# Palletizing robot arm with bag gripper

**Who needs it, and why**
- A rental firm supplies seed, feed and cement packers for a season at a time.
- Units change site and operator often, and get knocked about. Hand stacking is to end.

**What it is**
- A four-axis floor-standing palletizing robot arm with its bag gripper.
- 600 a year, from a foundry and machine shop. Its boring head stops at 100 mm diameter, and it has no gear grinder.

**Performance**
- Payload: 185 kg at the tool flange, gripper included.
- Reach: 3,143 mm from the turning axis to the tool axis.
- Top speeds: 140°/s for turning and for the arm's joints, 305°/s for tool rotation.
- Serves positions all round, through 360°.
- Stacks to 1,100 mm above the floor, pallet included, between 1,300 and 2,400 mm from the turning axis.
- Repeats within ±1 mm at the flange.
- Works two shifts a day.

**Bags**
- Up to 50 kg; woven, dusty and porous.
- They arrive lying flat on rollers at 105 mm pitch, with 40 mm clear gaps.

**Hard use**
- If power or air fails, neither arm nor bag may drop.
- An overrun at full speed and load, at any end of travel, must not cost the robot its arm or base.
- A motor can be changed on site, and the zero position found again without measuring instruments.

**Site**
- Base within 700 × 950 mm, connectors included, mating plugs excluded.
- At most 1,700 kg with gripper, for the firm's trucks.
- Indoors, 0 to 40 °C, abrasive dust.

**Must fit**
- Other grippers: flange to ISO 9409-1, 125 mm circle, six M10.
- The existing separate control cabinet: 400 V three-phase servo supply, 24 V, and 5 V for position feedback.
- Site air at 6 bar, through an 8 mm hose.

# The design

## What the load asks

At full reach the payload alone puts 185 × 9.81 × 3.143 = 5.7 kN m of tilt on the turning bearing. At 140°/s (2.44 rad/s) it carries ½ × 185 × 3.143² × 2.44² = 5.4 kJ. So two things govern: weight far out on the arm, and energy at the end stops.

| Choice | Alternative | Why it loses |
|---|---|---|
| Jointed arm | Column with a sliding 3.1 m beam | Drawn in to 1,300 mm, the beam sticks out 1.8 m behind and sweeps the cell |
| Forearm driven from the shoulder by crank and push link | Motor and reducer at the elbow | 34 + 46 kg there add 80 × 9.81 × 1.22 = 957 N m to the lower arm's drive; dropping the push link returns about 300 |
| Two rods keep the flange level | A levelling motor | It must hold 185 × 9.81 × 0.255 = 463 N m all day; rods need no power |
| No balancer | Counterweight | 5,650 N m at 0.5 m needs 1,150 kg, which breaks the mass limit |
| Fingers under the bag | Suction | Porous woven bags leak |

## Link lengths and dead points

The shoulder stands 390 mm out and 620 mm up, and the flange 255 mm beyond the wrist. The links are 1,220 and 1,300 mm. Opened to 165° they span 2,498 mm, which makes the 3,143 mm. Going straight would add only 22 mm and leave the push link a lever of 25 mm.

The crank and the forearm's tail are both 580 mm long, set 2.5° off the forearm's line. That centres the 20 to 165° range, so the push link keeps a lever of about 174 mm at both ends. Its pins then come that close to the arm. A straight link of the same 136 mm depth would reach to 106 mm, where the rear buffer stands out to 112 mm. The link is therefore bowed 120 mm away.

The levelling levers are slanted for the same reason. Over the whole travel the rear rod keeps at least 158 mm of lever and the front rod 181 mm.

## Four drives

J1 turns, J2 moves the lower arm, J3 the forearm and J4 the tool. Output is motor torque × ratio × 0.85, with peaks rounded down to whole hundreds.

| Axis | Needs | Ratio | At rest / peak, N m | Reducer rating, N m | Motor at top speed |
|---|---|---|---|---|---|
| J1 | 3,190 kg m² (estimate) | 127.7 | 4,340 / 12,400 | 4,900 | 2,980 rpm |
| J2 | 5,650 N m (estimate) | 170 | 5,780 / 16,600 | 7,000 | 3,970 of 4,000 |
| J3 | 2,920 N m (estimate) | 129.4 | 4,400 / 12,600 | 4,900 | 3,020 rpm |
| J4 | no gravity load | 58.7 | 500 / 1,400 | 600 | 2,980 of 3,000 |

At peak torque throughout, J1 would reach full speed in 2.44 × 3,190 / 12,400 = 0.63 s. Peaks are about 2.5 times the reducers' ratings, which the supplier must accept for this duty. Full torque and top speed aren't available together.

J2 has 130 N m to spare, and 10 kg at the elbow costs 10 × 9.81 × 1.22 = 120 N m. That settles aluminium for forearm, elbow plate and wrist. The lower arm stays in ductile iron because it carries the stops. It is a box with 12 mm walls; J2's peak over about 520 cm³ of section modulus at the openings gives 32 MPa.

The arm's passive pivots run on opposed tapered roller bearings, preloaded by peeled shims.

## Ending a runaway

A fixed stop would cost J1 part of its circle. Instead, a 60 mm dog carries a swinging stop across to one of two buffers, which gives ±180° of use and contact at 182.5°.

A rubber spring's force climbs through its stroke. A crushing steel tube holds an even force, so it takes more energy for the same peak. A polyurethane cap handles slow contacts.

| End | Buffers take | Estimated blow |
|---|---|---|
| J1 | 210 kN × 49 mm = 10.3 kJ | 9.5 kJ |
| J2 forward | 2 × 60 × 35 = 4.2 kJ | 3.9 kJ |
| J2 back | 2 × 60 × 30 = 3.6 kJ | 3.4 kJ |
| J3 folded | 2 × 70 × 22 = 3.1 kJ | 2.5 kJ |
| J3 stretched | 140 × 22 = 3.1 kJ | 2.0 kJ |

J1's blow puts an estimated 260 MPa into the base, hence ductile iron there too. Its 9.5 kJ counts motion alone: over the 0.3 rad or so of crushing, a motor still pulling 4,340 N m adds 1.3 kJ, which makes 10.8 against 10.3. The cabinet must cut the servo supply before contact, or the buffer must take more; the other ends need the same sum.

## Holding a porous bag

Two jaws carry six 12 mm fingers each at 105 mm pitch, to pass between the rollers. A pad presses from above.

At full swing a 50 kg bag pushes sideways with 50 × 2.44² × 3.14 = 935 N. With its weight and the pad, that opens a jaw with about 240 N m. A 63 mm cylinder pulls 1,680 N on a 155 mm lever, 260 N m. Its end lock alone holds 2,140 N × 0.155 = 330 N m. The valves shut the jaws when current fails, and a pressure switch stops the robot below 5.5 bar.

## Pieces and how they are made

At 600 a year, patterns and cores pay for hollow castings. They ask for about 1.5° of draft, mostly 3 mm of machining stock, and openings that support the cores.

| Pieces | Material | Process |
|---|---|---|
| Base, lower arm, crank, push link, rods | Ductile iron | Sand cast, machined |
| Turret | Ductile iron | Sand cast, milled; gear-locating seats ground |
| Two motor plates | Grey iron | Sand cast, milled; gear-locating seats ground |
| Forearm, elbow plate, wrist housing | A356 | Sand cast, machined |
| Elbow and wrist shafts, push-link pins, rod studs, stop dog | 42CrMo4 | Turned, some from forgings |
| Pinions, centre gears | 16MnCr5 | Turned, hobbed, case-hardened; seats ground |
| Cable tubes, tool flange, collars | C45 | Turned |
| Swinging stop | Wear steel | Laser-cut |
| Covers | DC01 sheet | Laser-cut, bent where needed |
| Gripper frame, neck | 6061-T6 | Laser-cut; turned |
| Jaws; fingers | S235; stainless 304 | Laser-cut, bent, welded; bent rod |

Grinding gets round the 100 mm boring limit where gears must line up in iron; the aluminium wrist's seats are finish-milled. The bearing seats of lower arm and elbow plate, 140 and 125 mm, exceed that limit too, so their process has to be settled. Gear flanks stay as hobbed and hardened. Motors, reducers, bearings, seals, buffers, cylinders and valves are bought.

## Cables through two turning axes

The harness rises through J1's 68 mm tube to a clamp on a mast. About 600 mm of straight run takes the 180° twist, 300° per metre. It then follows the rear rod, passes through the hollow elbow shaft and runs inside the forearm. J4 turns ±360°, so a rotary union with slip rings keeps the tool's hose and lead from twisting.

## Building and servicing it

1. Fit J1's reducer and stop to the base, then lower the turret on.
2. Bring crank and lower arm between the cheeks. Their reducers, 310 and 400 mm across, enter through bores of 316 and 410 mm; motor plates close them.
3. Add forearm, elbow plate, rear rod, wrist and front rod.
4. Fit the bench-built gripper, lay the harness and close the covers.
5. Grease, and set zero with 10 mm pins through reamed holes; for J4 the gripper comes off again.

A motor leaves with its pinion after four screws; for J2 and J3 the arm must be supported first, as the brake goes with it. A sling at the wrist does it, from a hoist or fork truck good for 500 kg: J2 asks at most 5,650 / 1.22 = 4,630 N of it, and J3 2,920 / 1.3 = 2,250 N. Take the bag off first, which spares the hoist 490 N.

## Check against the brief

- **Payload:** to be tested. By estimate every drive holds it, but J2 has only 2% to spare at rest, which 11 kg more at the elbow would use up. If the weighed parts ask more, J2 needs a stronger motor; its speed leaves no room for more ratio. The tilt rating of J1's main bearings is still to be confirmed with the supplier.
- **Reach, speeds, full circle:** met: 3,143 mm, 140 and 305°/s, ±180°. Lifting the full load at full reach and top speed asks J2's motor for about 16 kW, three times its rating, so that case is to be tested.
- **Stack height:** met: 1,100 mm is asked, and open fingers clear 1,230 mm at 1,300 mm out and 1,307 mm at 2,400 mm.
- **Repeatability:** to be tested. Unground teeth give J1 about 0.55 mm of lost motion at full reach.
- **Two shifts:** to be tested, for motor heat as well as for life.
- **Bags:** missed for 50 kg of feed or seed; otherwise strength met by estimate, grip on woven bags to be tested. There are 153 mm under the raised pad's screws but only 107 mm under the cylinder levers, so bulky 50 kg bags need other jaws. The jaw walls stand 380 mm apart and end 27 mm above the fingers' tops, so the rollers can run on under them; 30 mm deeper, they would reach 3 mm below those tops, and the rollers would have to end between them. The rollers' side rails must lie 50 mm below those tops or stand 800 mm apart, out of the open fingers' way. At 0.6 kg per litre 50 kg of feed fills 83 litres, 1.4 m long at 380 × 153 mm; seed, at 0.75, still makes 67 litres and 1.15 m, so neither fits jaws 600 mm long. Cement, at about 1.4, makes 36 litres and 0.61 m, so its fit is to be tested. The jaws must be wider and deeper, with walls that still end above the rollers; the fingers have 130 mm to spare over the stack, but the cylinders' hold must be worked out anew.
- **Power or air loss:** met. J2's brake holds 70 × 170 = 11,900 N m against 5,650, J3's 70 × 129.4 = 9,060 against 2,920, and the jaw locks hold 330 N m against 240.
- **Overrun:** missed by the open gripper at the tightest fold, and by J1's buffer if the motor still drives; otherwise to be tested. J4 has no stop, as nothing winds up there. On the other axes the tubes are replaced afterwards, and the forearm, turret corners and push-link bearings inspected. The turret sees an estimated local 250 MPa under J2's rear stop. Grey iron breaks at about that, so the turret is cast in ductile iron like the base, at a higher price. The model below doesn't have the larger jaws, the earlier stops, the lifting frame, the guard behind the base and J4's strap yet; they hold up its release.
- **Motor change and zero:** met but for J4's zero, with a sling for J2 and J3, and with pins; J4 also needs a loose strap, which isn't drawn yet, and the gripper taken off, as its pin fills the flange's dowel hole.
- **Base:** met, 610 × 842 mm with connectors, of 700 × 950.
- **Mass:** met at the specified 1,370 kg; adding up the pieces gives nearer 1,480 kg of the 1,700 allowed, so the first unit is weighed.
- **Temperature:** to be tested. At 40 °C aluminium loses only 125 × 11 × 10⁻⁶ × 20 = 0.03 mm of its 0.07 mm press on the bearings. But the forearm also outgrows the iron fork by 184 × 11 × 10⁻⁶ × 20 = 0.04 mm, which can use up the elbow bearings' preload of 0.03 to 0.08 mm. So the shims must give more, within what the bearings bear at 0 °C, where 0.04 mm is added.
- **Dust:** to be tested; the arm's pivots have lip seals.
- **Knocks:** not shown; the plastic battery box and the sockets stand out behind the base and need a guard.
- **Flange:** met, six M10 on a 125 mm circle.
- **Cabinet:** the voltages match; the firm must confirm that it gives J1 to J3 18 A each, 52 A at peak, and reads the serial encoders.
- **Air:** the hose connection is met; the supply is to be tested, as 6 bar leaves only 0.5 bar for losses before the pressure switch stops the robot.

Also open: at the tightest fold the open gripper can reach the turret, and only the cell's program prevents it. An overrun heeds no program, so the stops for J2 back and J3 folded must act sooner; whether they can do so by enough for the wider jaws, without losing the stack at 1,300 mm, has to be worked out. The forearm's lower side may be porous near its bosses, so the first castings are X-rayed. The lifting threads lie below the centre of gravity, so the robot must be steadied when slung. It could still tip onto someone, so a lifting frame bolted to them must carry the slings above that centre; its height and its way round the turret's cheeks have to be worked out, and the trucks' limit leaves 220 kg for it, the guard and what the larger jaws add.

design.py (build123d, millimetres) builds the pieces and their assembly, and ends with product, the parts list, where each made piece names the folder of its shop programs. Part 1 of 5:

FILE: design.py
"""Four-axis palletizing robot, 185 kg at 3,143 mm reach, on its low base, with a clamshell bag gripper."""
import math
from collections import defaultdict, namedtuple
from contextlib import contextmanager
from functools import cache, wraps

from build123d import *


# ---------------------------------------------------------------- axes
# The arm points to -x. Each link is drawn about its own pivot, with the lower arm upright and the forearm level.
SHOULDER_OUT, SHOULDER_HEIGHT = 390, 620
LOWER_ARM, FOREARM = 1220, 1300
WRIST_OUT, FLANGE_DROP = 255, 159
TAIL = (580, 25)  # x, z of the push link's pin, on crank and forearm alike
REAR_LEVER = (483, 273)  # the rear rod's stud, on turret and elbow plate alike
FRONT_LEVER = (-506, 273)  # the front rod's stud, on elbow plate and wrist alike
LEAN, PITCH, GRIPPER_TURN, JAW_OPEN = -7.3, -15, -16, 22
J1_RANGE, J2_RANGE, J3_RANGE, J4_RANGE = (-180, 180), (-44, 100), (-126, 10), (-360, 360)
# J2 and J3 limit each other: the controller keeps 20 to 165 degrees between the arms, and crash buffers meet the forearm just beyond.
OVERRUN = 2  # buffers end J2 so many degrees beyond its range; J1's dog lays its swinging stop against a buffer at 182.5 degrees each way
# At the tightest fold the open gripper reaches the turret; only the cell's program keeps it off
FREE_LEAN, FREE_PITCH = 60, -25  # where each arm lets the other run through its whole range
LEFT, RIGHT, UP, DOWN, FRONT, REAR = (Vector(v) for v in ((0, -1, 0), (0, 1, 0), (0, 0, 1), (0, 0, -1), (-1, 0, 0), (1, 0, 0)))

# ---------------------------------------------------------------- shop sizes
DRAFT, STOCK, CORE_PRINT, LEAD_IN, EDGE = 1.5, 3, 50, 0.8, 0.5
SLIP, PILOT_PLAY = 0.04, 0.18  # play of small pilots, and of large ones that place no gear
MESH_PLAY, ALLOY_PLAY, MOTOR_PLAY = 0.04, 0.07, 0.02  # play of the pilots between which gears mesh: the reducers' (H7; H8 in aluminium) and the motors'
PRESS, ALLOY_PRESS = 0.03, 0.07  # interference of bearing seats in iron and steel, and in aluminium, where it lasts to 75 C
SHEET, BEND_RADIUS, SMALL_HOLE = 2, 2, 16  # smaller holes are drilled to size
THREAD_PITCH = {3: 0.5, 4: 0.7, 5: 0.8, 6: 1, 8: 1.25, 10: 1.5, 12: 1.75, 16: 2, 20: 2.5}
FINE_PITCH, BULKHEAD_HOLE = 1.5, 16.5  # M16 glands, EN 60423
CLEARANCE = {3: 3.4, 4: 4.5, 5: 5.5, 6: 6.6, 8: 9, 10: 11, 12: 13.5, 16: 17.5, 20: 22}
HEAD = {3: 5.5, 4: 7, 5: 8.5, 6: 10, 8: 13, 10: 16, 12: 18, 16: 24, 20: 30}  # ISO 4762
HEX_KEY = {3: 2.5, 4: 3, 5: 4, 6: 5, 8: 6, 10: 8, 12: 10, 16: 14}

# ---------------------------------------------------------------- drives
Screws = namedtuple("Screws", "m radius count start", defaults=[0])
Reducer = namedtuple("Reducer", "name bore recess carrier pilot skirt flange flange_z height pins pin_radius pin_d throw eccentric module sun planet width case_screws carrier_screws port")  # port: the radius of the grease passage through the carrier
REDUCERS = {
    "J1": Reducer("hollow cycloidal reducer with main bearings, 4900 N m", 92, 4, 320, 350, 410, 465, (45, 107), 120, 40, 155, 12, 2.4, 52, 2, 60, 48, 14, Screws(12, 208, 24, 1.5), Screws(16, 135, 18, 10), 146),
    "J2": Reducer("cycloidal reducer with main bearings, 7000 N m", 58, 0, 316, 344, 344, 400, (50, 85), 125, 40, 130, 12, 2.4, 50, 1.5, 20, 85, 14, Screws(12, 186, 24), Screws(16, 141, 18, 10), 122),
    "J3": Reducer("cycloidal reducer with main bearings, 4900 N m", 58, 0, 236, 260, 260, 310, (45, 75), 105, 40, 100, 9, 1.8, 34, 1.5, 17, 55, 14, Screws(12, 143, 16), Screws(12, 104, 16, 11.25), 96),
    "J4": Reducer("hollow cycloidal reducer with main bearings, 600 N m", 68, 8, 164, 184, 184, 222, (12, 62), 68, 30, 79, 6, 1.2, 20, 1.25, 64, 32, 10, Screws(8, 102, 12, 15), Screws(8, 52, 12, 15), 70),
}
Motor = namedtuple("Motor", "name square plate length cap pilot shaft shaft_length collar key screws end_thread torque peak kg")
MAIN_MOTOR = Motor("AC servo motor 400 V 5.5 kW, 40 N m at stall, 4000 rpm, with 70 N m 24 V brake, and serial absolute encoder that reports the winding's thermal protector", 176, 20, 255, 30, 114.3, 35, 79, 10, (10, 3.3), Screws(12, 100, 4, 45), 8, 40, 115, 34)
WRIST_MOTOR = Motor("AC servo motor 400 V 2.5 kW, 10 N m at stall, 3000 rpm, with 12 N m 24 V brake, and serial absolute encoder that reports the winding's thermal protector", 130, 14, 135, 8, 110, 24, 50, 8, (8, 3.3), Screws(8, 72.5, 4, 45), 6, 10, 30, 9)
MOTORS = {"J1": MAIN_MOTOR, "J2": MAIN_MOTOR, "J3": MAIN_MOTOR, "J4": WRIST_MOTOR}
MOTOR_PILOT, ENCODER_HEIGHT, BACKLASH, PINION_FIT, DISC_GAP, EFFICIENCY = 5, 30, 0.12, 0.02, 1.2, 0.85
Size = namedtuple("Size", "bore outside width")
Stage = namedtuple("Stage", "module pinion wheel width gap seat bearing seal tube_bore tube_length heading")  # the offset stage of a hollow axis
STAGES = {"J1": Stage(3, 23, 89, 20, 30, 167, Size(80, 100, 10), Size(80, 100, 10), 68, 222, 54),  # the gap between sun and wheel is wider than the hob's radius
          "J4": Stage(2, 24, 88, 16, 24, 109, Size(60, 78, 10), Size(60, 75, 8), 52, 172, 90)}
Circlip = namedtuple("Circlip", "thick groove wide")
CIRCLIPS = {60: Circlip(1.5, 58.5, 2.3), 80: Circlip(2, 78.2, 2.8), 78: Circlip(2, 79.8, 2.8), 100: Circlip(2.5, 102.3, 3.4)}  # lugless SW and SB rings for thin bearings, by their seats
PASSAGE, PASSAGE_RING = 5, 11  # a carrier's grease passage, and the mean diameter of its O-ring
SEAL_WASHER = Size(12.7, 18, 1.5)
GROOVE_PLAY, END_WASHER, TUBE_PRESS, KEY_RELIEF = 0.15, 5, 0.08, 5

# ---------------------------------------------------------------- base and turret
BASE_WIDTH, BASE_LENGTH, BASE_HEIGHT, BASE_FOOT, BASE_WALL, BASE_DECK = 610, 806, 160, 36, 18, 34
BASE_BOX, BASE_BOX_HEIGHT, BASE_BOX_FRONT, BASE_BOX_ROOF, BASE_NECK = 500, 186, 312, 38, 340
PANEL_X, PANEL_STOCK, BOX_DRAFT = BASE_LENGTH - BASE_WIDTH / 2, 5, 1.1
BASE_RIBS = [side * angle for side in (1, -1) for angle in (30, 67, 113, 157)]
ANCHORS = [(sx * x, sy * y) for sx in (1, -1) for sy in (1, -1) for x, y in ((272, 212), (212, 272))]
EYEBOLTS, BASE_DOWELS = [(sx * 268, sy * 268) for sx in (1, -1) for sy in (1, -1)], [(236, 236), (-236, -236)]  # for DIN 580 M20 eyebolts, and for dowels of 16
SPOT_FACE, J1_DRAIN_Z = 1.5, 138
BASE_COVER_X, BASE_COVER_Z, BASE_COVER_SIZE, BASE_WINDOW, PANEL_WINDOW = 410, 92, (176, 104), (140, 66), (250, 140)
BASE_COVER_SCREWS = [(sx * (BASE_COVER_SIZE[0] / 2 - 8), sy * (BASE_COVER_SIZE[1] / 2 - 8)) for sx in (1, -1) for sy in (1, -1)]
DOG_RADIUS, DOG_D, DOG_LENGTH, DOG_CORE, DOG_FLANGE, DOG_SCREWS = 290, 60, 60, 47, (112, 20), Screws(12, 43, 6)
DOG_PAD, DOG_PILOT = (124, 180), 25
SWING_PIVOT, SWING_SIZE, SWING_ANGLE, SWING_PIN = (460, 0, 208), (222, 50, 25), 23, 32  # J1's swinging stop
SWING_BOSS, SWING_TOUCH, SWING_CRUSH = 76, 126, 20  # it touches a buffer so far from its pin, and crushes it in so many degrees
# At each axis' zero a pin of 10 slips through two reamed holes; on J4 a strap joins the wrist's hole to the flange's dowel hole
ZERO_PIN, ZERO_HOLES = 10, {"J1": (251, 330), "J2": (232, 90), "J3": (174, 0), "J4": (137, 0)}  # radius, angle
PANEL_SCREWS = [(PANEL_X, y, z) for y in (-138, 0, 138) for z in (12, BASE_BOX_HEIGHT - 12)]
DISC_Z, DISC_RADIUS, DISC_THICK = BASE_HEIGHT + REDUCERS["J1"].flange_z[1], 268, 26
GEAR_CASE_TOP, J1_SEAL_TOP, J1_MOTOR_SEAT = 370, 378, 415
# A crash buffer's polyurethane cap takes a slow overrun; at speed its steel tube crushes at an even force, and it is replaced.
# At full speed and load J1 brings 9.5 kJ to one buffer of 10.3, whose 210 kN put 260 MPa into the ductile base.
# J2 has a pair at each end. The lower arm carries J3's: a pair for the forearm's belly, and one for its tail, above a solid buffer.
Buffer = namedtuple("Buffer", "d height m kilonewtons stroke")
BUFFER = Buffer(50, 30, 10, 35, 15)
CRASH_BUFFERS = {"J1": Buffer(50, 80, 12, 210, 49), "J2": Buffer(50, 55, 10, 60, 30), "J2 front": Buffer(50, 62, 12, 60, 35),
                 "J3 front": Buffer(50, 45, 10, 70, 22), "J3 rear": Buffer(50, 50, 12, 140, 22)}
BUFFER_CAP, BUFFER_DOME = 10, 65
BUFFER_POCKET, BUFFER_BOSS = 56, 80  # a sunk buffer's pocket leaves room for the folds of its tube
Plate = namedtuple("Plate", "way face diameter pilot screws")  # a motor plate; face: the y of its outside
PLATES = {"J2": Plate(RIGHT, 267, 500, 410, Screws(12, 232, 12, 15)), "J3": Plate(LEFT, -303, 380, 316, Screws(12, 174, 12, 15))}
PLATE_RIM, PLATE_THICK = 22, 32
POST_FACE = -288
Lug = namedtuple("Lug", "root tip share lean buffer buffers sunk", defaults=[0])  # a stop face of the lower arm; the buffers, at these y, meet it square, this share of the way out
FRONT_LUG = Lug((-160, 112), (-228, 162), 0.64, J2_RANGE[1] + OVERRUN, CRASH_BUFFERS["J2 front"], (-21, 53), 20)
REAR_LUG = Lug((118, 150), (104, 262), 0.62, J2_RANGE[0] - OVERRUN, CRASH_BUFFERS["J2"], (2, 58))
BUTTRESS_END, BUTTRESS_BACK = -36, 318  # the wall behind the rear buffers

# ---------------------------------------------------------------- links
ARM_WALL, ARM_FRONT, ARM_BACK, ARM_HUB_RADIUS = 12, -174, 44, 208
ARM_EARS = (-213, 148)
ARM_FRONT_OPENINGS, ARM_REAR_OPENINGS, ARM_OPENING = (330, 550, 770), (490, 690), (125, 66)
ARM_RELIEF = (165, -45)  # x, y of the step in the hub that the push link enters as J3's rear buffer crushes
FOREARM_MID, FOREARM_WALL, FOREARM_HUB, FOREARM_NOSE = -55, 12, 95, 70  # the last two are half widths
FOREARM_OPENINGS, FOREARM_OPENING, FOREARM_REAR_OPENING, FOREARM_SLOPE = (330, 595, 860), (100, 54), (80, 84), 14
FRONT_STOP, REAR_STOP, REAR_STOP_TILT = (-164, 935), (62, 990), 13  # x, z of the feet of J3's crash buffers in the lower arm; the rear one leans to meet the tail square
FRONT_STOP_Y, LOW_BUFFER, BACK_SLOPE = (-8, -100), (59, 895), 8  # the solid buffer stands square on the arm's sloping back
CrossRib = namedtuple("CrossRib", "root angle height fillet", defaults=[5])  # leads a buffer's force from a wall into the flanks
RIB_THICK, ARM_RIBS = 16, {"J3 front": CrossRib(FRONT_STOP, 0, 95), "J3 rear": CrossRib(REAR_STOP, 180 + REAR_STOP_TILT, 80, 2.5)}
FOREARM_RIBS = [CrossRib((-336, 113), 103, 55), CrossRib((228, 65), 91, 105)]
HATCH, HATCH_SIZE, NOSE_PAD, BEAM_PAD = (25, 208), (190, 140), (-1116, 77), (-600, 42)
PUSH_MID, PUSH_WIDTH, FORK_WIDTH, FORK_GAP = -80, 64, 160, 74
PLATE_HUB, PLATE_MID = (-300, -217), -274
WRIST_EAR, WRIST_EAR_RADIUS, WRIST_MID, LEVER_FACE = 162, 77, -165, -184
WRIST_FLOOR, WRIST_DECK, WRIST_SEAT, TOOL_FLANGE = -78, 14, 136, 19
WRIST_ROOF = 26  # over the grease room, so that its threads stay blind
TOOL_SCREWS, TOOL_RECESS, TOOL_DOWEL = Screws(10, 62.5, 6, 30), 80, 10  # ISO 9409-1-125-6-M10
DIAMOND_SHANK, DIAMOND_COLLAR, DIAMOND_HEAD, DIAMOND = 15, (14, 3), 10, (4, 7)  # the gripper's clocking pin, and the half diagonals of its head's flanks

# ---------------------------------------------------------------- pivots
# Each pair of tapered bearings is measured at assembly, and its laminated shim is peeled to give 0.03 to 0.08 of preload.
# The shims come 2 thick and are drawn as peeled for bearings of nominal width; the bearings' tolerances ask for 0.55 to 1.75.
# The stubs' M10 are of class 8.8, at 45 N m and 27 kN each; a collar's flange spreads that on the forearm's A356 at 60 MPa or less.
# land: the largest ring that may bear on a cone's small end; seals stand 6 behind the cups of elbow and wrist and 3 behind the rods', clear of the cages.
Pivot = namedtuple("Pivot", "number bearing land seal screws cap cap_screws flange", defaults=[None] * 4)
ELBOW = Pivot("32018 X", Size(90, 140, 32), 100, Size(100, 130, 10), Screws(10, 34.5, 8), 168, Screws(5, 77, 6), 128)
LEVELLER = Pivot("32918", Size(90, 125, 23), 96, Size(105, 125, 10))  # the elbow plate's pair: back to back, with its load centres 57 apart
WRIST = Pivot("32014 X", Size(70, 110, 25), 78, Size(78, 100, 10), Screws(10, 23, 6), 150, Screws(5, 65, 4, 45), 98)
PUSH = Pivot("32008 X", Size(40, 68, 19), 46, Size(50, 68, 8), Screws(8, 50, 8), 132)
ROD = Pivot("32006 X", Size(30, 55, 17), 35, Size(35, 50, 7), Screws(8, 37, 6), 84, Screws(5, 34.5, 4, 45))
EAR_SEAL = Size(120, 140, 7.5)  # closes the near ear toward the elbow plate
Rib = namedtuple("Rib", "bore width")
RIBS = {LEVELLER: Rib(114, 13), PUSH: Rib(60, 8)}  # between the cups of a pair
SHIM, NEW_SHIM, ROD_SHIM_BORE = 1, 2, 48
EAR_GAP, COLLAR, STUB_PILOT, STUB_HEAD, CAP_THICK, ELBOW_SPACER, ELBOW_WAY = 6, 22, 13, 10, 6, 25, 48  # COLLAR with its shim
COLLAR_SINK, COLLAR_FLANGE = 3, 8
ROD_EYE, ROD_EYE_WIDTH, ROD_LIP, ROD_GAP = 90, 58, 11, 2
STUD_FLANGE, STUD_THICK, STUD_PILOT = 100, 14, 38
REAR_ROD_MID = POST_FACE - STUD_THICK - ROD_GAP - ROD_EYE_WIDTH / 2
FRONT_ROD_MID = LEVER_FACE - STUD_THICK - ROD_GAP - ROD_EYE_WIDTH / 2

# ---------------------------------------------------------------- covers and clamps
SPLAY = 20  # the covers' ends lean out so far toward the loops
ROD_COVER_OFF, ROD_POST_TOP, ROD_POST_Z = 50, 73, 250
ROD_COVER_SCREWS = [(x, z + dz) for z in (ROD_POST_Z, LOWER_ARM - ROD_POST_Z) for x in (-29, 29) for dz in (-17, 0, 17)]
TURRET_COVER_Y, TURRET_COVER_SCREWS = -328, [(432, -40), (490, -40), (432, -66), (490, -66), (490, -110), (212, -288), (440, -288)]
HATCH_SCREWS = [(HATCH[0] + sx * (HATCH_SIZE[0] / 2 - 12), HATCH[1] + sz * (HATCH_SIZE[1] / 2 - 12)) for sx in (1, -1) for sz in (1, -1)]
HOOD_DISC, HOOD_THICK, HOOD_SCREWS, HOOD_HEADING, HOOD_WIDTH, HOOD_WAY = 244, 8, Screws(6, 110, 4, -3), 42, 96, 80
Clamp = namedtuple("Clamp", "bore span height")  # 30 long; the two halves of each are drawn as one
CLAMPS = {"Conduit clamp": Clamp(31, 44, 46), "Large clamp": Clamp(26, 40, 42), "Medium clamp": Clamp(19, 40, 42), "Small clamp": Clamp(15, 33, 36), "Cheek clamp": Clamp(12.5, 33, 36), "Wrist clamp": Clamp(10, 33, 36)}
NEAR_CLAMP, FAR_CLAMP = (350, -246, -224), (338, 230, -224)  # on the window's sill and on a post
CHEEK_CLAMP, HUMP_CLAMP, NOSE_CLAMP, DECK_CLAMP, POST_CLAMP = (255, -284, -266), (5, -90, 195), (-1165, FOREARM_MID, -42), (-215, -76, WRIST_DECK), (-385, 22, 112)
BASE_CLAMP = (358, CLAMPS["Large clamp"].height / 2, BASE_COVER_Z)  # behind the cover of the base's box
MAST_Y, MAST_THICK, MAST_CLAMP, MAST_SCREWS, STOP_TIE = 44, 4, (362, 95), [(450, -218), (505, -218)], (BUTTRESS_BACK, 128, 30)  # the bracket that holds the harness above J1
POST_TOP = (POST_CLAMP[0] - 12, POST_CLAMP[1], POST_CLAMP[2] + 22)
# The rotary union stands on the end of J4's cable tube, which is its z = 0, so that neither cable nor hose is twisted
UNION_D, UNION_HEIGHT, UNION_SHAFT, UNION_HUB, UNION_GRIP, UNION_FLOOR, UNION_ARM, UNION_LEAF = 64, 82, 30, 76, 14, 6, 70, 1
UNION_Z = TOOL_FLANGE - FLANGE_DROP + STAGES["J4"].tube_length
UNION_SOCKET, UNION_INLET = (0, -UNION_D / 2 - 12, 68), (-UNION_D / 2 - 10, 0, 28)

# ---------------------------------------------------------------- gripper: x across the jaws, y along them, z from the flange
NECK_LENGTH, NECK_FLANGE = 130, 16
FRAME_SIZE, FRAME_THICK = (580, 440), 15
JAW_SPAN, BLOCK_Y, BLOCK_HEIGHT, BLOCK_BOLTS, JAW_SHAFT = 440, 195, 36.5, 105, 25  # UCP205 pillow blocks
FRAME_UNDER = -NECK_LENGTH - FRAME_THICK
JAW_Z = FRAME_UNDER - BLOCK_HEIGHT
JAW_ARM_Y, JAW_ARM_THICK, JAW_ARM_LENGTH, JAW_PIN_DROP, JAW_PIN_IN = 138, 15, 165, 150, 58
JAW_LENGTH, JAW_SHEET, JAW_DEPTH = 600, 4, 75  # the walls end above the rollers
FINGERS, FINGER_PITCH, FINGER_D, FINGER_DROP, FINGER_REACH, FINGER_BEND = 6, 105, 12, 282, 125, 25
RAM_PIVOT, RAM_STROKE, RAM_BORE, RAM_ROD, RAM_LOCK = (-150, -95), 100, 63, 20, 2140  # each cylinder lies in the plane of the lever that it drives
RAM_PIN, RAM_BUSH, RAM_EYE, CLEVIS, CLEVIS_SLOT, CLEVIS_LENGTH = 16, 18, 38, 32, 16, 96  # DIN 71752 clevis G16x64, on an ISO 3547 bush
PAD_SIZE, PAD_STROKE, PAD_BODY, PAD_BORE, PAD_ROD = (160, 180), 75, (93, 42, 135), 25, 12
# A 50 kg bag and the pad open a jaw with 38 N m, and with 240 N m when J1 swings at full speed and reach.
# Its cylinder holds it shut on a lever of 155: with 260 N m by its 1,680 N of air alone, and with 330 by its end lock alone.
# Under 5.5 bar the valve block's pressure switch stops the robot.
AIR_BAR, BAG_NEWTONS = 6, 490
BOX_AT, BOX_SIZE = (200, 6), (180, 180, 95)
BOARD_SIZE, BOARD_HOLES = (80, 110), [(sx * 35, sy * 50) for sx in (1, -1) for sy in (1, -1)]
VALVES_AT, REGULATOR_AT = (100, -165), (-270, -76)


# ================================================================ features
# Each feature that a machine cuts is noted with its piece, for the threads in product and for the programs.
Cut = namedtuple("Cut", "kind at way d depth")
Round = namedtuple("Round", "x z r")
Casting = namedtuple("Casting", "solid cores")
noted = []


def piece(make):
    """Builds a piece once, and keeps its machined features with it."""
    @cache
    @wraps(make)
    def made(*sizes):
        noted.clear()
        part = make(*sizes)
        part.cuts = list(noted)
        return part
    return made


def spun(profile):
    """A solid of revolution about z through (radius, z) corners."""
    corners = [p for p, q in zip(profile, profile[1:] + profile[:1]) if p != q]
    return Solid.revolve(Face(Wire.make_polygon([(r, 0, z) for r, z in corners])), 360, Axis.Z)


def cut(kind, points, way, d, depth, profile):
    """Takes a round shape out of the part at each point of a face that looks along way."""
    tool = spun(profile)
    add([Plane(p, z_dir=way).location * tool for p in points], mode=Mode.SUBTRACT)
    noted.extend(Cut(kind, tuple(Vector(p)), tuple(way), d, depth) for p in points)


def faced(points, way, d, hollow=0):
    """Mills a boss flat; hollow is the opening in its middle."""
    cut("face", points, way, d, hollow, [(hollow / 2, 0), (d / 2, 0), (d / 2, 3 * STOCK), (hollow / 2, 3 * STOCK)])


def broken(points, way, opening=False):
    """Chamfers the rim of the cut face, or of the opening in it, that lies about each point."""
    plane = Plane(points[0], z_dir=way)
    level = [f for f in faces().filter_by(plane) if plane.contains(f.center(), 0.01)]
    loops = [loop for f in level for loop in (f.inner_wires() if opening else [f.outer_wire()])]
    wedge, chips = outline([(1.5 * EDGE, EDGE / 2, 0), (-EDGE / 2, EDGE / 2, 0), (-EDGE / 2, -1.5 * EDGE, 0)]), []
    for p in points:
        rim = min(loops, key=lambda loop: (loop.bounding_box().center() - Vector(p)).length)
        for edge in rim.edges():
            side = 1 if Face(rim).is_inside(edge @ 0.5 + way.cross(edge % 0.5) * EDGE) != opening else -1
            chips.append(Solid.sweep(Plane(edge @ 0, x_dir=way.cross(edge % 0) * side, z_dir=edge % 0 * side) * wedge, edge))
        noted.append(Cut("rim", tuple(Vector(p)), tuple(way), max(rim.bounding_box().size), (rim, opening)))
    add(chips, mode=Mode.SUBTRACT)


def bored(points, way, d, depth, below=0, lead=LEAD_IN):
    """A seat with a flat floor and a lead-in; below: it starts on the floor of a larger one."""
    r = d / 2
    cut("bore" if lead else "pocket", [Vector(p) - way * below for p in points], way, d, depth, [(0, 0), (r + lead, 0), (r, -lead), (r, -depth), (0, -depth)])


def drilled(points, way, d, depth, kind="drill"):
    cut(kind, points, way, d, depth, [(0, 0), (d / 2, 0), (d / 2, -depth), (0, -depth)])


def tap_drill(m):
    return round(m - THREAD_PITCH[m] + 0.001, 1)


def tapped(points, way, m, depth, kind="tap"):
    """A blind thread, drilled three pitches deeper."""
    r, floor = tap_drill(m) / 2, depth + 3 * THREAD_PITCH[m]
    cut(kind, points, way, m, depth, [(0, 1), (m / 2, 1), (m / 2, -depth), (r, -depth), (r, -floor), (0, -floor - r / math.tan(math.radians(59)))])


def tapped_through(points, way, m, depth):
    drilled(points, way, m, depth, "tap through")


def counterbored(points, way, m, depth, sink):
    drilled(points, way, CLEARANCE[m], depth)
    drilled(points, way, HEAD[m] + 2, sink, "counterbore")


def countersunk(points, way, m, depth):
    """For an ISO 10642 head."""
    r, head = CLEARANCE[m] / 2, 1.12 * m
    cut("countersink", points, way, m, depth, [(0, 0), (head, 0), (r, r - head), (r, -depth), (0, -depth)])


def zero_hole(point, way, depth):
    """Reamed, and blind."""
    r = ZERO_PIN / 2
    cut("blind ream", [point], way, ZERO_PIN, depth, [(0, 0), (r, 0), (r, -depth), (0, -depth - r / math.tan(math.radians(59)))])


def polar(radius, angle):
    return radius * math.cos(math.radians(angle)), radius * math.sin(math.radians(angle))


def at_y(y, *points):
    """(x, z) points on the plane at y."""
    return [Vector(x, y, z) for x, z in points]


def circle_of(screws, centre=(0, 0)):
    return [tuple(c + v for c, v in zip(centre, polar(screws.radius, screws.start + 360 * k / screws.count))) for k in range(screws.count)]


def ring_y(screws, y, centre=(0, 0)):
    return at_y(y, *circle_of(screws, centre))


def ring_z(screws, z, centre=(0, 0)):
    return [Vector(x, y, z) for x, y in circle_of(screws, centre)]


def stepped(start, steps, inward):
    """(radius, z) corners of steps (diameter, end), chamfered where they stand out toward an end."""
    corners, z = [], start
    for k, (d, end) in enumerate(steps):
        r = d / 2
        before, after = ((inward > 0 or d > SMALL_HOLE) and all((d - other) * inward > 4 * EDGE for other, _ in side) for side in (steps[:k], steps[k + 1:]))
        corners += [(r - inward * EDGE, z), (r, z + EDGE)] if before else [(r, z)]
        corners += [(r, end - EDGE), (r - inward * EDGE, end)] if after else [(r, end)]
        z = end
    return corners


def turned(outside, inside=None, start=0):
    """Adds a body turned about z. Steps are (diameter, z where it ends); an inside diameter of 0 is solid."""
    inside = inside or [(0, outside[-1][1])]
    add(spun(stepped(start, outside, 1) + stepped(start, inside, -1)[::-1]))
    noted.append(Cut("turn", start, None, outside, inside))


def outline(corners):
    """A face through corners (x, z, fillet) and round ends, Round(x, z, radius), listed anticlockwise."""
    spots = [(Vector(c[0], c[1]), c[2] if isinstance(c, Round) else 0) for c in corners]
    lines = []
    for (p, a), (q, b) in zip(spots, spots[1:] + spots[:1]):
        out = (q - p).normalized().rotate(Axis.Z, -math.degrees(math.acos((a - b) / (q - p).length)))
        lines.append([p + out * a, q + out * b, out.rotate(Axis.Z, 90)])
    arcs = []
    for k, corner in enumerate(corners):
        before, after = lines[k - 1], lines[k]
        if not isinstance(corner, Round):
            back = corner[2] * math.tan(math.radians(before[2].get_angle(after[2])) / 2)
            before[1], after[0] = before[1] - before[2] * back, after[0] + after[2] * back
        if corner[2]:
            arcs.append(Edge.make_tangent_arc(before[1], before[2], after[0]))
    face = Face(Wire(arcs + [Edge.make_line(a, b) for a, b, _ in lines]))
    return face if face.normal_at().Z > 0 else -face


def disc(centre, radius):
    return Pos(*centre) * Face(Wire.make_circle(radius))


def oblong(centre, size, radius, turn=0):
    w, h = size[0] / 2, size[1] / 2
    return Pos(*centre) * Rot(0, 0, turn) * outline([(-w, -h, radius), (w, -h, radius), (w, h, radius), (-w, h, radius)])


def slab(face, low, high, parting, edge=0, upright=False, draft=DRAFT):
    """A cast body from y = low to high (z, if upright), drafted away from the parting, with its far edges rounded."""
    mid = min(max(parting, low), high)
    plane, axis = (Plane.XY.offset(mid), Axis.Z) if upright else (Plane.XZ.offset(-mid), Axis.Y)
    halves = []
    for end, radius in zip((low, high), edge if isinstance(edge, tuple) else (edge, edge)):
        if end != mid:
            way, root = axis.direction * (end - mid), plane * face
            half = Solid.extrude(root, way)
            walls = [f for f in half.faces() if abs(f.normal_at().dot(axis.direction)) < 0.5]
            half = half.draft(walls, Plane(plane.origin, z_dir=way), draft) if draft else half
            halves.append(half.fillet(radius, half.faces().sort_by(axis)[-1 if end > mid else 0].edges()) if radius else half)
    return halves[0].fuse(halves[1]) if len(halves) > 1 else halves[0]


def carved(side, plan, plan_plane, parting, edge):
    """A link's body: its drafted side outline, cut to the widths of its plan, with the edges rounded."""
    with BuildPart() as link:
        add(slab(outline(side), parting - 230, parting + 230, parting))
        extrude(plan_plane * outline(plan), 1500, both=True, mode=Mode.INTERSECT)
        flanks = [f for f in link.faces() if abs(f.normal_at().Y) > 0.5]
        rims = [e for f in flanks for e in f.edges()]
        fillet([e for e in rims if sum(e.is_same(other) for other in rims) == 1], edge)
    return link.part


def blend(part, other, radius):
    """Two cast bodies as one, with a fillet where they meet."""
    joined = part.fuse(other)
    return joined.fillet(radius, new_edges(part, other, combined=joined))


def cast_on(builder, other, radius):
    """Adds a boss or wall to a casting, and blends it in."""
    add(blend(builder.part, other, radius), mode=Mode.REPLACE)


def cast_in(core, other, radius):
    """Takes an inner rib or boss out of a core, and rounds the edges that this leaves."""
    left = core.part.cut(other)
    add(left.fillet(radius, new_edges(core.part, other, combined=left)), mode=Mode.REPLACE)


def round_core(centre, d, low, high, parting):
    """The core of a bore along y, with a print at each end."""
    return slab(disc(centre, d / 2 - STOCK), low - 25, high + 25, parting)


def oval_core(centre, way, size, length):
    """The neck of a core, which leaves an oval opening in a wall."""
    plane = Plane(centre, x_dir=way.cross(RIGHT), z_dir=way)
    reach = (size[0] - size[1]) / 2
    return Solid.extrude(plane * outline([Round(-reach, 0, size[1] / 2), Round(reach, 0, size[1] / 2)]), way * length)


def cross_rib(rib, parting):
    """The slot across a link's core that leaves a rib from flank to flank, flared at its root."""
    half = RIB_THICK / 2
    side = Pos(*rib.root) * Rot(0, 0, rib.angle) * outline([(-10, -half - 12, 0), (6, -half, 10), Round(rib.height - half, 0, half), (6, half, 10), (-10, half + 12, 0)])
    return slab(side, parting - 220, parting + 220, parting - 220, draft=0)


def cast(casting):
    """Adds a raw casting to the part."""
    add(casting.solid)
    for core in casting.cores:
        add(core, mode=Mode.SUBTRACT)


def folded(plane, a, b, angle, thick=SHEET):
    """The bend on a sheet's edge from a to b, and the plane of the leaf beyond it: x outward, y along the edge from its middle."""
    a, b = Vector(a), Vector(b)
    along = (b - a).normalized()
    edge = plane.location * Plane((a + b) / 2, x_dir=along.cross(UP), z_dir=UP).location
    radius = max(BEND_RADIUS, thick * 1.25 * (thick > 3))
    centre = thick + radius if angle > 0 else -radius
    section = Plane.YZ * Pos(0, thick / 2) * Face.make_rect((b - a).length, thick)
    bend = Solid.revolve(section, abs(angle), Axis((0, 0, centre), (0, -angle, 0)))
    return edge * bend, Plane(edge * Pos(0, 0, centre) * Rot(0, -angle, 0) * Pos(0, 0, -centre))


def leaf(plane, corners, thick=SHEET):
    """Adds a flat of sheet."""
    extrude(plane * outline([(*c, 0)[:3] for c in corners]), thick)


def flange(plane, a, b, angle, length, thick=SHEET):
    """Adds a bend and a plain flange with round corners, and gives the flange's plane."""
    bend, beyond = folded(plane, a, b, angle, thick)
    half = math.dist(a, b) / 2
    add(bend)
    leaf(beyond, [(0, -half), (length, -half, 4), (length, half, 4), (0, half)], thick)
    return beyond


def clamp_seat(at, way, along):
    """A clamp's foot: z away from what it stands on, x along the cables."""
    return Plane(at, x_dir=along, z_dir=way)


def clamp_holes(seat, name):
    return [seat.from_local_coords((0, side * CLAMPS[name].span / 2, 0)) for side in (1, -1)]


def centres(axis):
    """From a hollow axis to its motor."""
    stage = STAGES[axis]
    return stage.module * (stage.pinion + stage.wheel) / 2


def carrier_y(axis):
    return PLATES[axis].face - PLATES[axis].way.Y * PLATE_THICK


def hub_y(axis):
    """Where a shoulder reducer's case meets its link."""
    return carrier_y(axis) - PLATES[axis].way.Y * REDUCERS[axis].flange_z[1]


def cheek_y(axis):
    return PLATES[axis].face - PLATES[axis].way.Y * PLATE_RIM


# ================================================================ castings
J1_AT = (SHOULDER_OUT, 0)  # the turret is drawn about the shoulder
J1_MOTOR_AT = tuple(c + v for c, v in zip(J1_AT, polar(centres("J1"), STAGES["J1"].heading)))
J4_AT, J4_MOTOR_AT = (-WRIST_OUT, 0), (-WRIST_OUT, centres("J4"))
DISC_LOW, DISC_TOP, CASE_TOP, SEAL_TOP, MOTOR_SEAT = (z - SHOULDER_HEIGHT for z in (DISC_Z, DISC_Z + DISC_THICK, GEAR_CASE_TOP, J1_SEAL_TOP, J1_MOTOR_SEAT))
DISC_JOINT, SEAT_JOINT, WRIST_JOINTS = DISC_LOW + 1, MOTOR_SEAT - 16, (WRIST_FLOOR + 4, 0)  # the heights at which the outer cores of turret and wrist meet
CHEEK_JOINTS = (-240, 200)  # where the turret's cores meet its mould
WRIST_BRACE = Plane((-362, 0, -60), x_dir=RIGHT, z_dir=REAR.rotate(Axis.Y, -32))  # the lever's front strut spreads toward the deck
DISC_SCREWS = ring_z(REDUCERS["J1"].case_screws, DISC_TOP - SPOT_FACE, J1_AT)
WET_SCREWS, SEAT_SCREWS, CHEEK_SCREWS = (3, 4), (2, 5), (7, 8, 9)  # in the motor's well, on seal washers; under its seat, which has holes for the key; in the far cheek and the buttress
SHELTERED_SCREWS = (17, 18, 19)  # 400 under the near cheek's ribs
SCREW_NICHES = {2: -20, 5: 125, 6: 0, 7: -90, 8: -45, 9: 180}  # the way each opens, in the motor's boss, the far cheek and the buttress
DOG_AT = (SHOULDER_OUT - DOG_RADIUS, 0)
SLOPE = math.tan(math.radians(DRAFT))
BASE_BODY = BASE_WIDTH - 16
BASE_COVERS = [Plane((BASE_COVER_X, (BASE_COVER_Z + STOCK) * math.tan(math.radians(BOX_DRAFT)) - BASE_BOX / 2, BASE_COVER_Z), x_dir=REAR, z_dir=LEFT.rotate(Axis.X, -BOX_DRAFT)),
               Plane((0, BASE_BODY / 2 - BASE_COVER_Z * SLOPE, BASE_COVER_Z), x_dir=REAR, z_dir=RIGHT.rotate(Axis.X, DRAFT))]
TURRET_REST_Y, TURRET_RESTS = 262, [(250, -270), (SHOULDER_OUT, DISC_LOW + DISC_THICK / 2)]  # the flats that it rests on in the fixture
# Each reducer has its nipple on one side and its drain on the other, so that new grease drives the old through it.
TURRET_NIPPLE, WRIST_NIPPLE = Vector(SHOULDER_OUT + 115, -50, CASE_TOP), Vector(-WRIST_OUT, J4_MOTOR_AT[1] + WRIST_SEAT / 2, -24)
BASE_DRAIN = (Vector((J1_DRAIN_Z + STOCK) * SLOPE - BASE_BODY / 2, 0, J1_DRAIN_Z), FRONT.rotate(Axis.Y, DRAFT))
FLANGE_DRAIN = (Vector(-80, 0, 9), FRONT)
SEATS = {
    "base": ("Large clamp", clamp_seat(BASE_CLAMP, LEFT, FRONT)),
    "near": ("Medium clamp", clamp_seat(NEAR_CLAMP, UP, LEFT)),
    "far": ("Medium clamp", clamp_seat(FAR_CLAMP, UP, RIGHT)),
    "cheek": ("Cheek clamp", clamp_seat(CHEEK_CLAMP, LEFT, FRONT)),
    "hump": ("Small clamp", clamp_seat(HUMP_CLAMP, RIGHT, (-1, 0, 1))),
    "nose": ("Small clamp", clamp_seat(NOSE_CLAMP, UP, FRONT)),
    "deck": ("Small clamp", clamp_seat(DECK_CLAMP, UP, FRONT)),
    "post": ("Wrist clamp", clamp_seat(POST_CLAMP, REAR, UP)),
}


def clamp_threads(name, kind="tap"):
    size, seat = SEATS[name]
    tapped(clamp_holes(seat, size), seat.z_dir, 6, 14, kind)


def octagon(across, corner, radius):
    h, c = across / 2, across / 2 - corner
    return outline([(x, y, radius) for x, y in ((h, -c), (h, c), (c, h), (-c, h), (-h, c), (-h, -c), (-c, -h), (c, -h))])


def crash_seat(side):
    """The foot of a J1 buffer on its cheek; half way through its stroke it stands square to the swinging stop."""
    dome = Vector(SWING_PIVOT) + Vector(-SWING_TOUCH, side * (SWING_SIZE[1] / 2 + BUFFER_DOME), SWING_SIZE[2] / 2).rotate(Axis.Z, -side * SWING_ANGLE)
    along, way = (v.rotate(Axis.Z, -side * (SWING_ANGLE + SWING_CRUSH / 2)) for v in (REAR, (LEFT * side).rotate(Axis.X, -side * DRAFT)))
    return Plane(dome - way * (CRASH_BUFFERS["J1"].height - BUFFER_DOME), x_dir=along, z_dir=way)


@cache
def base_casting():
    body, unit, (x, _, z), roof = BASE_BODY, REDUCERS["J1"], SWING_PIVOT, BASE_BOX_HEIGHT - 5
    box_length = PANEL_X + PANEL_STOCK - BASE_BOX_FRONT
    box = (BASE_BOX_FRONT + box_length / 2, 0)
    with BuildPart() as base:
        add(slab(oblong((0, 0), (BASE_WIDTH, BASE_WIDTH), 45), -STOCK, BASE_FOOT, -STOCK, 5, True))
        cast_on(base, slab(octagon(body, 170, 60), 0, BASE_HEIGHT - 4, 0, 12, True), 2.5)
        plan = [(PANEL_X + PANEL_STOCK, BASE_BOX / 2, 9), (BASE_BOX_FRONT, BASE_BOX / 2, 9), (BASE_BOX_FRONT, BASE_NECK / 2, 30), (236, BASE_NECK / 2, 12)]
        add(slab(outline(plan + [(px, -py, r) for px, py, r in plan[::-1]]), -STOCK, BASE_BOX_HEIGHT, -STOCK, 3, True, BOX_DRAFT))
        cast_on(base, slab(disc((0, 0), unit.skirt / 2), BASE_HEIGHT - 10, BASE_HEIGHT + 2 * STOCK, 0, 2, True), 4)
        add(slab(disc((x, 0), SWING_BOSS / 2), roof, z + STOCK, 0, 0, True))
        for side in (1, -1):  # the cheeks behind the buffers
            seat, edge = crash_seat(side), side * (BASE_BOX / 2 - 17)
            front, rear, heel = (seat.from_local_coords((along, side * (roof - seat.origin.Z), -behind)) for along, behind in ((-46, 0), (58, 0), (58, 90)))
            corners = [(front.X, front.Y, 20), (rear.X, rear.Y, 8), (heel.X, heel.Y, 8), (rear.X - 12, edge, 8), (front.X, edge, 8)]
            cheek = slab(outline(corners[::side]), roof, z + SWING_SIZE[2] + 17, 0, 4, True)
            slope = Plane(seat.from_local_coords((0, side * 30, -12)), z_dir=UP - seat.z_dir / 2)
            cast_on(base, cheek.split(slope, Keep.BOTTOM), 8)
    with BuildPart() as room:
        add(slab(octagon(body - 2 * BASE_WALL, 160, 45), -30, BASE_HEIGHT - BASE_DECK - STOCK, -STOCK, (0, 12), True))
        add(slab(oblong((BASE_BOX_FRONT, 0), (200, BASE_NECK - 2 * BASE_WALL - 12), 14), -30, BASE_HEIGHT - BASE_DECK, -STOCK, (0, 8), True))
        add(slab(oblong(box, (box_length - 2 * BASE_WALL - 6, BASE_BOX - 2 * BASE_WALL - 6), 14), -30, BASE_BOX_HEIGHT - BASE_BOX_ROOF, -STOCK, (0, 8), True))
        extrude(Plane.YZ.offset(PANEL_X - 30) * oblong((0, BASE_BOX_HEIGHT / 2), PANEL_WINDOW, 12), 65)
        for angle in BASE_RIBS:
            add(slab(oblong(polar(245, angle), (150, 20), 5, angle), 40, BASE_HEIGHT, BASE_HEIGHT, 0, True), mode=Mode.SUBTRACT)  # ribs
        add(slab(oblong((BASE_CLAMP[0], BASE_CLAMP[1] + 13), (42, 26), 5), BASE_CLAMP[2] - 34, BASE_BOX_HEIGHT, BASE_BOX_HEIGHT, 4, True, 0), mode=Mode.SUBTRACT)
        add(slab(oblong((BASE_COVER_X - 8, 0), (28, BASE_BOX), 5), BASE_HEIGHT - BASE_DECK, BASE_BOX_HEIGHT, BASE_BOX_HEIGHT, 4, True), mode=Mode.SUBTRACT)  # a rib under the cheeks
        for cover in BASE_COVERS:
            extrude(cover.offset(-30) * oblong((0, 0), BASE_WINDOW, 22), 55)
        add(slab(disc((0, 0), STAGES["J1"].tube_bore / 2 + 8), 100, BASE_HEIGHT + 30, 0, 0, True))
    return Casting(base.part, [room.part])


@piece
def make_base():
    unit, under = REDUCERS["J1"], BASE_HEIGHT - BASE_DECK
    with BuildPart() as base:
        cast(base_casting())
        planed(Plane(((BASE_LENGTH - BASE_WIDTH) / 2, 0, 0), x_dir=REAR, z_dir=DOWN), BASE_LENGTH + 30, BASE_WIDTH + 10)
        planed(Plane((PANEL_X, 0, BASE_BOX_HEIGHT / 2), x_dir=RIGHT, z_dir=REAR), BASE_BOX + 20, BASE_BOX_HEIGHT + 10)
        faced([(0, 0, BASE_HEIGHT + STOCK)], UP, unit.skirt + 6, 70)
        bored([(0, 0, BASE_HEIGHT + STOCK)], UP, unit.carrier + PILOT_PLAY, STOCK)
        drilled(ring_z(unit.carrier_screws, BASE_HEIGHT), UP, CLEARANCE[16], BASE_HEIGHT - under + STOCK)
        drilled(ring_z(unit.carrier_screws, under - STOCK), DOWN, HEAD[16] + 4, STOCK, "spot face")
        faced([(x, y, BASE_FOOT - SPOT_FACE) for x, y in ANCHORS + EYEBOLTS], UP, 42)
        drilled(ANCHORS, DOWN, CLEARANCE[20], BASE_FOOT)
        tapped_through(EYEBOLTS, DOWN, 20, BASE_FOOT)
        drilled(BASE_DOWELS, DOWN, 16, BASE_FOOT, "ream")
        faced([SWING_PIVOT], UP, SWING_BOSS + 2)
        bored([SWING_PIVOT], UP, SWING_PIN, SWING_PIVOT[2] - BASE_BOX_HEIGHT + BASE_BOX_ROOF + 1)
        zero_hole((*polar(*ZERO_HOLES["J1"]), BASE_HEIGHT - 4), UP, 15)
        grease_port(*BASE_DRAIN, round(-BASE_DRAIN[0].X - unit.port) + 5, 16)
        drilled([(-unit.port, 0, BASE_HEIGHT)], UP, PASSAGE, BASE_HEIGHT - J1_DRAIN_Z)
        for cover in BASE_COVERS:
            tapped([cover.from_local_coords(p) for p in BASE_COVER_SCREWS], cover.z_dir, 5, 12, "jig tap")
        for seat in map(crash_seat, (1, -1)):
            tapped([seat.origin], seat.z_dir, CRASH_BUFFERS["J1"].m, 20, "jig tap")
        tapped(PANEL_SCREWS, REAR, 6, 11)
        clamp_threads("base", "jig tap")
        broken([((BASE_LENGTH - BASE_WIDTH) / 2, 0, 0)], DOWN)
        broken([(0, 0, BASE_HEIGHT + STOCK)], UP)
        broken([(x, y, BASE_FOOT) for x, y in ANCHORS + EYEBOLTS], UP, opening=True)
    return base.part


def planed(plane, length, width):
    """Mills a rectangle flat."""
    extrude(plane * Face.make_rect(length, width), 4 * STOCK, mode=Mode.SUBTRACT)
    noted.append(Cut("plane", tuple(plane.origin), tuple(plane.z_dir), (length, width), tuple(plane.x_dir)))


def stop_plane(lug):
    """The turret's face under the buffers that meet this lug; its x runs along y."""
    root, tip = (p.rotate(Axis.Y, -lug.lean) for p in at_y(0, lug.root, lug.tip))
    way = (tip - root).normalized().rotate(Axis.Y, math.copysign(90, lug.lean))
    return Plane(root + (tip - root) * lug.share - way * lug.buffer.height, x_dir=RIGHT, z_dir=way)


def stop_corners(lug, *corners):
    """Corners (x, z, fillet) of a stop, from (along its face, behind it, fillet)."""
    return [(*tuple(stop_plane(lug).from_local_coords((0, along, lug.sunk - behind)))[::2], radius) for along, behind, radius in corners]


def buffer_pocket():
    """The sand that leaves a sunk buffer's pocket, drafted from its floor."""
    r = BUFFER_POCKET / 2
    return spun([(0, 0), (r - 2, 0), (r, 2), (r + 30 * SLOPE, 32), (0, 32)])


def buttress():
    """Backs the rear buffers: a wall that stands on the disc and runs into the far cheek over its whole height."""
    side = [*stop_corners(REAR_LUG, (-34, 0, 5), (86, 0, 40)), (220, DISC_TOP - 5, 0), (290, DISC_TOP - 5, 0), (290, -55, 120), (BUTTRESS_BACK, 8, 40), (BUTTRESS_BACK, 52, 15)]
    return slab(outline(side), BUTTRESS_END, 232, 100, 4, draft=0)

@cache
def turret_casting():
    near_in, near_out, far_in = -226, -276, 178
    with BuildPart() as near:
        add(slab(outline([Round(0, 0, 186), (-60, -275, 200), (150, DISC_LOW, 150), (545, DISC_LOW, 14), (538, -200, 300), (505, -10, 200), (535, 150, 300),
                          Round(*REAR_LEVER, 68), (385, 188, 30)]), near_out, near_in, CHEEK_JOINTS[0], 8))
        add(slab(disc((0, 0), PLATES["J3"].diameter / 2 + 4), cheek_y("J3") - STOCK, -205, CHEEK_JOINTS[0], 2))
        add(slab(disc(REAR_LEVER, STUD_FLANGE / 2 + 5), POST_FACE - STOCK, near_out + 5, 0, 2))
        add(slab(outline([(200, -228, 22), (416, -228, 22), (410, 26, 50), (352, 72, 50), (250, 66, 50), (200, -5, 50)]), near_out - 1, near_in + 1, near_out - 1), mode=Mode.SUBTRACT)
        for pocket in ([(212, 70, 6), (240, 92, 6), (240, 168, 6), (128, 168, 6)], [(290, 96, 6), (372, 96, 6), (372, 168, 6), (290, 168, 6)]):
            add(slab(outline(pocket), near_out - 1, near_out + 12, near_out - 1, 3), mode=Mode.SUBTRACT)
        add([slab(disc(p, 11), TURRET_COVER_Y - STOCK, near_out + 5, 0) for p in TURRET_COVER_SCREWS])
        cast_on(near, slab(oblong(CHEEK_CLAMP[::2], (36, 56), 8), CHEEK_CLAMP[1], near_out + 5, 0), 4)
        ribs = [(478, DISC_TOP - 8, 0), (496, DISC_TOP - 8, 0), (496, 178, 8), (205, 178, 5), (205, 162, 5), (478, 162, 10), (478, 96, 10), (205, 96, 5), (205, 80, 5), (478, 80, 10)]
        add(slab(outline(ribs), near_in - 10, near_in + 24, near_in - 10, 3))
    with BuildPart() as turret:
        add(slab(disc(J1_AT, DISC_RADIUS), DISC_JOINT, DISC_TOP, DISC_LOW, 5, True))
        add(slab(disc(J1_AT, REDUCERS["J1"].flange / 2 + 2), DISC_LOW - STOCK, DISC_LOW + 5, DISC_LOW - STOCK, 0, True, 0))
        cast_on(turret, slab(disc(J1_AT, 187), DISC_TOP - 5, CASE_TOP - 28, DISC_LOW, 14, True), 8)
        cast_on(turret, slab(disc(J1_AT, 163), DISC_TOP, CASE_TOP, DISC_LOW, 12, True), 6)
        cast_on(turret, slab(disc(J1_AT, 68), DISC_TOP, SEAL_TOP + STOCK, DISC_LOW, 2, True), 6)
        cast_on(turret, slab(disc(J1_MOTOR_AT, 79), DISC_TOP - 5, MOTOR_SEAT - 10, DISC_LOW, 0, True), 6)
        cast_on(turret, slab(Pos(*J1_MOTOR_AT) * octagon(MAIN_MOTOR.square, 21, 8), MOTOR_SEAT - 26, MOTOR_SEAT + STOCK, SEAT_JOINT, (5, 0), True), 4)
        for (x, y, top), foot in ((NEAR_CLAMP, -240), (FAR_CLAMP, DISC_TOP - 4)):
            add(slab(oblong((x, y), (64, 34), 6), foot, top, foot, 0, True, 1))
        add(near.part)
        add(slab(outline([Round(0, 0, 246), (-75, -285, 150), (130, DISC_LOW + 2, 150), (385, DISC_LOW + 2, 10), (370, -315, 30), (268, -225, 60), (262, 70, 40)]), far_in + 4, 236, CHEEK_JOINTS[1], 8))
        add(slab(disc((0, 0), PLATES["J2"].diameter / 2 + 4), far_in, cheek_y("J2") + STOCK, CHEEK_JOINTS[1], 2))
        add(slab(outline([(-42, -222, 6), (-52, -266, 12), (132, DISC_LOW + 7, 60), (166, DISC_LOW + 7, 0), (166, -305, 10), (60, -240, 80)]), near_in - 5, far_in + 10, near_in - 5, draft=0))  # cradle
        add(slab(outline(stop_corners(FRONT_LUG, (-36, 0, 4), (36, 0, 4), (36, 45, 30), (4, 138, 0), (-34, 45, 0))), -60, 92, -60, draft=0))
        haunch = slab(outline([(-10, -228, 6), (-60, -214, 100), (-128, -176, 6), (-144, -200, 6), (-40, -270, 6)]), 110, far_in + 10, far_in + 10)  # ties the cradle into the far cheek
        add(haunch.split(Plane((-48, 122, -240), z_dir=(2, 3, -1)), Keep.TOP))
        add([stop_plane(FRONT_LUG).location * Pos(y, 0) * buffer_pocket() for y in FRONT_LUG.buffers], mode=Mode.SUBTRACT)
        add(buttress())
        add(slab(oblong(DOG_AT, DOG_PAD, 14), DISC_LOW - STOCK, DISC_LOW + 49, 0, 0, True))
        add(slab(oblong(DOG_AT, (DOG_CORE, DOG_CORE), 14), DISC_LOW - 10, DISC_LOW + 44, DISC_LOW - 10, 6, True), mode=Mode.SUBTRACT)
        add(block((MAST_SCREWS[0][0] - 13, MAST_SCREWS[1][0] + 13), (MAST_Y, MAST_Y + 12), (MOTOR_SEAT - 24, MOTOR_SEAT - 2)))
        for k, angle in SCREW_NICHES.items():
            niche = Pos(*tuple(DISC_SCREWS[k])[:2]) * Rot(0, 0, angle) * outline([Round(0, 0, 12), Round(22, 0, 12)])
            add(slab(niche, DISC_TOP, -150 if k in CHEEK_SCREWS else MOTOR_SEAT - 34, DISC_TOP, 0, True, 0), mode=Mode.SUBTRACT)
        add(slab(disc(TURRET_RESTS[0], 14), 230, TURRET_REST_Y + STOCK, 0))
        add([block((0, 700), (TURRET_REST_Y + STOCK, 300), (-400, -300)), block((400, 600), (-300, 0), (REAR_LEVER[1] + 64, 400))], mode=Mode.SUBTRACT)
    with BuildPart() as room:
        add(slab(disc(J1_AT, 170), DISC_LOW - CORE_PRINT, CASE_TOP - 46, DISC_LOW - CORE_PRINT, 8, True))
        add(slab(disc(J1_AT, 146), DISC_LOW, CASE_TOP - 14, DISC_LOW, 5, True))
        add(slab(disc(J1_AT, 41), CASE_TOP - 20, SEAL_TOP + CORE_PRINT, DISC_LOW, 0, True))
        add(slab(disc(J1_MOTOR_AT, 62), DISC_TOP, MOTOR_SEAT - 12, DISC_LOW, 0, True))
        add(slab(disc(J1_MOTOR_AT, 54), MOTOR_SEAT - 14, MOTOR_SEAT + CORE_PRINT, DISC_LOW, 0, True))
    rings = [slab(disc((0, 0), plate.pilot / 2 - STOCK), *sorted((plate.way.Y * 160, cheek_y(axis) + plate.way.Y * CORE_PRINT)), joint) for (axis, plate), joint in zip(PLATES.items(), CHEEK_JOINTS[::-1])]
    return Casting(turret.part, [room.part, *rings])


def hollow_axis_seats(axis, centre, motor_centre, floor, top, motor_seat, depth=MOTOR_PILOT + 1, beyond=2, play=MESH_PLAY):
    """The reducer's seat from below, bored on beyond its case to let the centre gear in; the seal's and the motor's from above."""
    unit, stage, motor = REDUCERS[axis], STAGES[axis], MOTORS[axis]
    bored([(*centre, floor)], DOWN, unit.pilot + play, unit.height - unit.flange_z[1] + beyond)
    bored([(*centre, top)], UP, stage.seal.outside, stage.seal.width)
    bored([(*centre, top)], UP, stage.seal.bore + 8, 14, stage.seal.width, 0)
    bored([(*motor_centre, motor_seat)], UP, motor.pilot + MOTOR_PLAY, depth)


def stud_seat(centre, y, thick):
    """Where a rod's stud is screwed on."""
    faced(at_y(y, centre), LEFT, STUD_FLANGE + 14)
    broken(at_y(y, centre), LEFT)
    bored(at_y(y, centre), LEFT, STUD_PILOT, thick)
    tapped(ring_y(ROD.screws, y, centre), LEFT, 8, 18)


def grease_port(point, way, depth, m=8):
    r = tap_drill(m) / 2
    cut("port", [point], way, m, depth, [(0, 1), (m / 2, 1), (m / 2, -10), (r, -10), (r, -depth - 1), (0, -depth - 1 - r / math.tan(math.radians(59)))])


@piece
def make_turret():
    with BuildPart() as turret:
        cast(turret_casting())
        for axis, plate in PLATES.items():
            faced([(0, cheek_y(axis), 0)], plate.way, plate.diameter + 12, plate.pilot - 20)
            broken([(0, cheek_y(axis), 0)], plate.way)
            bored([(0, cheek_y(axis), 0)], plate.way, plate.pilot, 80)
            tapped(ring_y(plate.screws, cheek_y(axis)), plate.way, 12, 28)
            drilled(at_y(cheek_y(axis), polar(*ZERO_HOLES[axis])), plate.way, ZERO_PIN, 77, "ream")
        for rest, d in zip(TURRET_RESTS, (30, 116)):
            faced(at_y(TURRET_REST_Y, rest), RIGHT, d)
        stud_seat(REAR_LEVER, POST_FACE, 64)
        faced(at_y(TURRET_COVER_Y, *TURRET_COVER_SCREWS), LEFT, 26)
        tapped(at_y(TURRET_COVER_Y, *TURRET_COVER_SCREWS), LEFT, 6, 13)
        faced([(*J1_AT, DISC_LOW)], DOWN, REDUCERS["J1"].flange + 8, 320)
        faced([(*J1_MOTOR_AT, MOTOR_SEAT)], UP, 244, 90)
        broken([(*J1_MOTOR_AT, MOTOR_SEAT)], UP)
        hollow_axis_seats("J1", J1_AT, J1_MOTOR_AT, DISC_LOW, SEAL_TOP + STOCK, MOTOR_SEAT, 13)
        tapped_through(ring_z(MAIN_MOTOR.screws, MOTOR_SEAT, J1_MOTOR_AT), UP, 12, 26)
        drilled(ring_z(REDUCERS["J1"].case_screws, DISC_LOW, J1_AT), DOWN, CLEARANCE[12], DISC_THICK, "circle")
        drilled(DISC_SCREWS, DOWN, HEAD[12] + 2, SPOT_FACE, "back face")
        drilled([(DISC_SCREWS[k].X, DISC_SCREWS[k].Y, MOTOR_SEAT) for k in SEAT_SCREWS], UP, 14, 36)
        drilled(about(J1_AT, [polar(*ZERO_HOLES["J1"])], DISC_TOP), UP, ZERO_PIN, DISC_THICK, "ream")
        faced([(*DOG_AT, DISC_LOW)], DOWN, round(math.hypot(*DOG_PAD)), DOG_CORE - 10)
        broken([(*J1_AT, DISC_LOW)], DOWN)
        bored([(*DOG_AT, DISC_LOW)], DOWN, DOG_D, DOG_PILOT + 1)
        tapped(ring_z(DOG_SCREWS, DISC_LOW, DOG_AT), DOWN, DOG_SCREWS.m, 26)
        for lug in (FRONT_LUG, REAR_LUG):
            tapped([stop_plane(lug).from_local_coords((y, 0, 0)) for y in lug.buffers], stop_plane(lug).z_dir, lug.buffer.m, 20, "jig tap")
        tapped(at_y(MAST_Y, *MAST_SCREWS), LEFT, 8, 18, "jig tap")
        tapped([STOP_TIE], REAR, 5, 10, "jig tap")
        for name in ("near", "far", "cheek"):
            clamp_threads(name, "jig tap")
        grease_port(TURRET_NIPPLE, UP, 14)
    return turret.part


def hub_room(axis):
    """The core of the grease room behind a shoulder reducer."""
    unit, y, side = REDUCERS[axis], hub_y(axis), PLATES[axis].way.Y
    floor = y - side * (unit.height - unit.flange_z[1] + 34)
    return slab(disc((0, 0), unit.pilot / 2 - STOCK), *sorted((floor, y + side * STOCK)), y + side * STOCK, 10)


def hub_drain(axis, radius):
    """Low in the hub's rim: the point, and the way it faces."""
    unit = REDUCERS[axis]
    y = hub_y(axis) - PLATES[axis].way.Y * (unit.height - unit.flange_z[1] + 14)
    way = at_y(0, polar(1, 225))[0]
    return way * radius + RIGHT * y, way


def hub_seat(axis, radius):
    unit, y, way = REDUCERS[axis], hub_y(axis), PLATES[axis].way
    faced([(0, y, 0)], way, 2 * radius + 4, unit.pilot - 20)
    broken([(0, y, 0)], way)
    bored([(0, y, 0)], way, unit.pilot + PILOT_PLAY, unit.height - unit.flange_z[1] + 2)
    tapped(ring_y(unit.case_screws, y), way, 12, 24)
    grease_port(*hub_drain(axis, radius), radius - unit.pilot / 2 + 8)


ARM_STOPS = [*(("J3 front", Plane(at_y(y, FRONT_STOP)[0], z_dir=FRONT)) for y in FRONT_STOP_Y), ("J3 rear", Plane(at_y(FOREARM_MID, REAR_STOP)[0], z_dir=REAR.rotate(Axis.Y, -REAR_STOP_TILT)))]
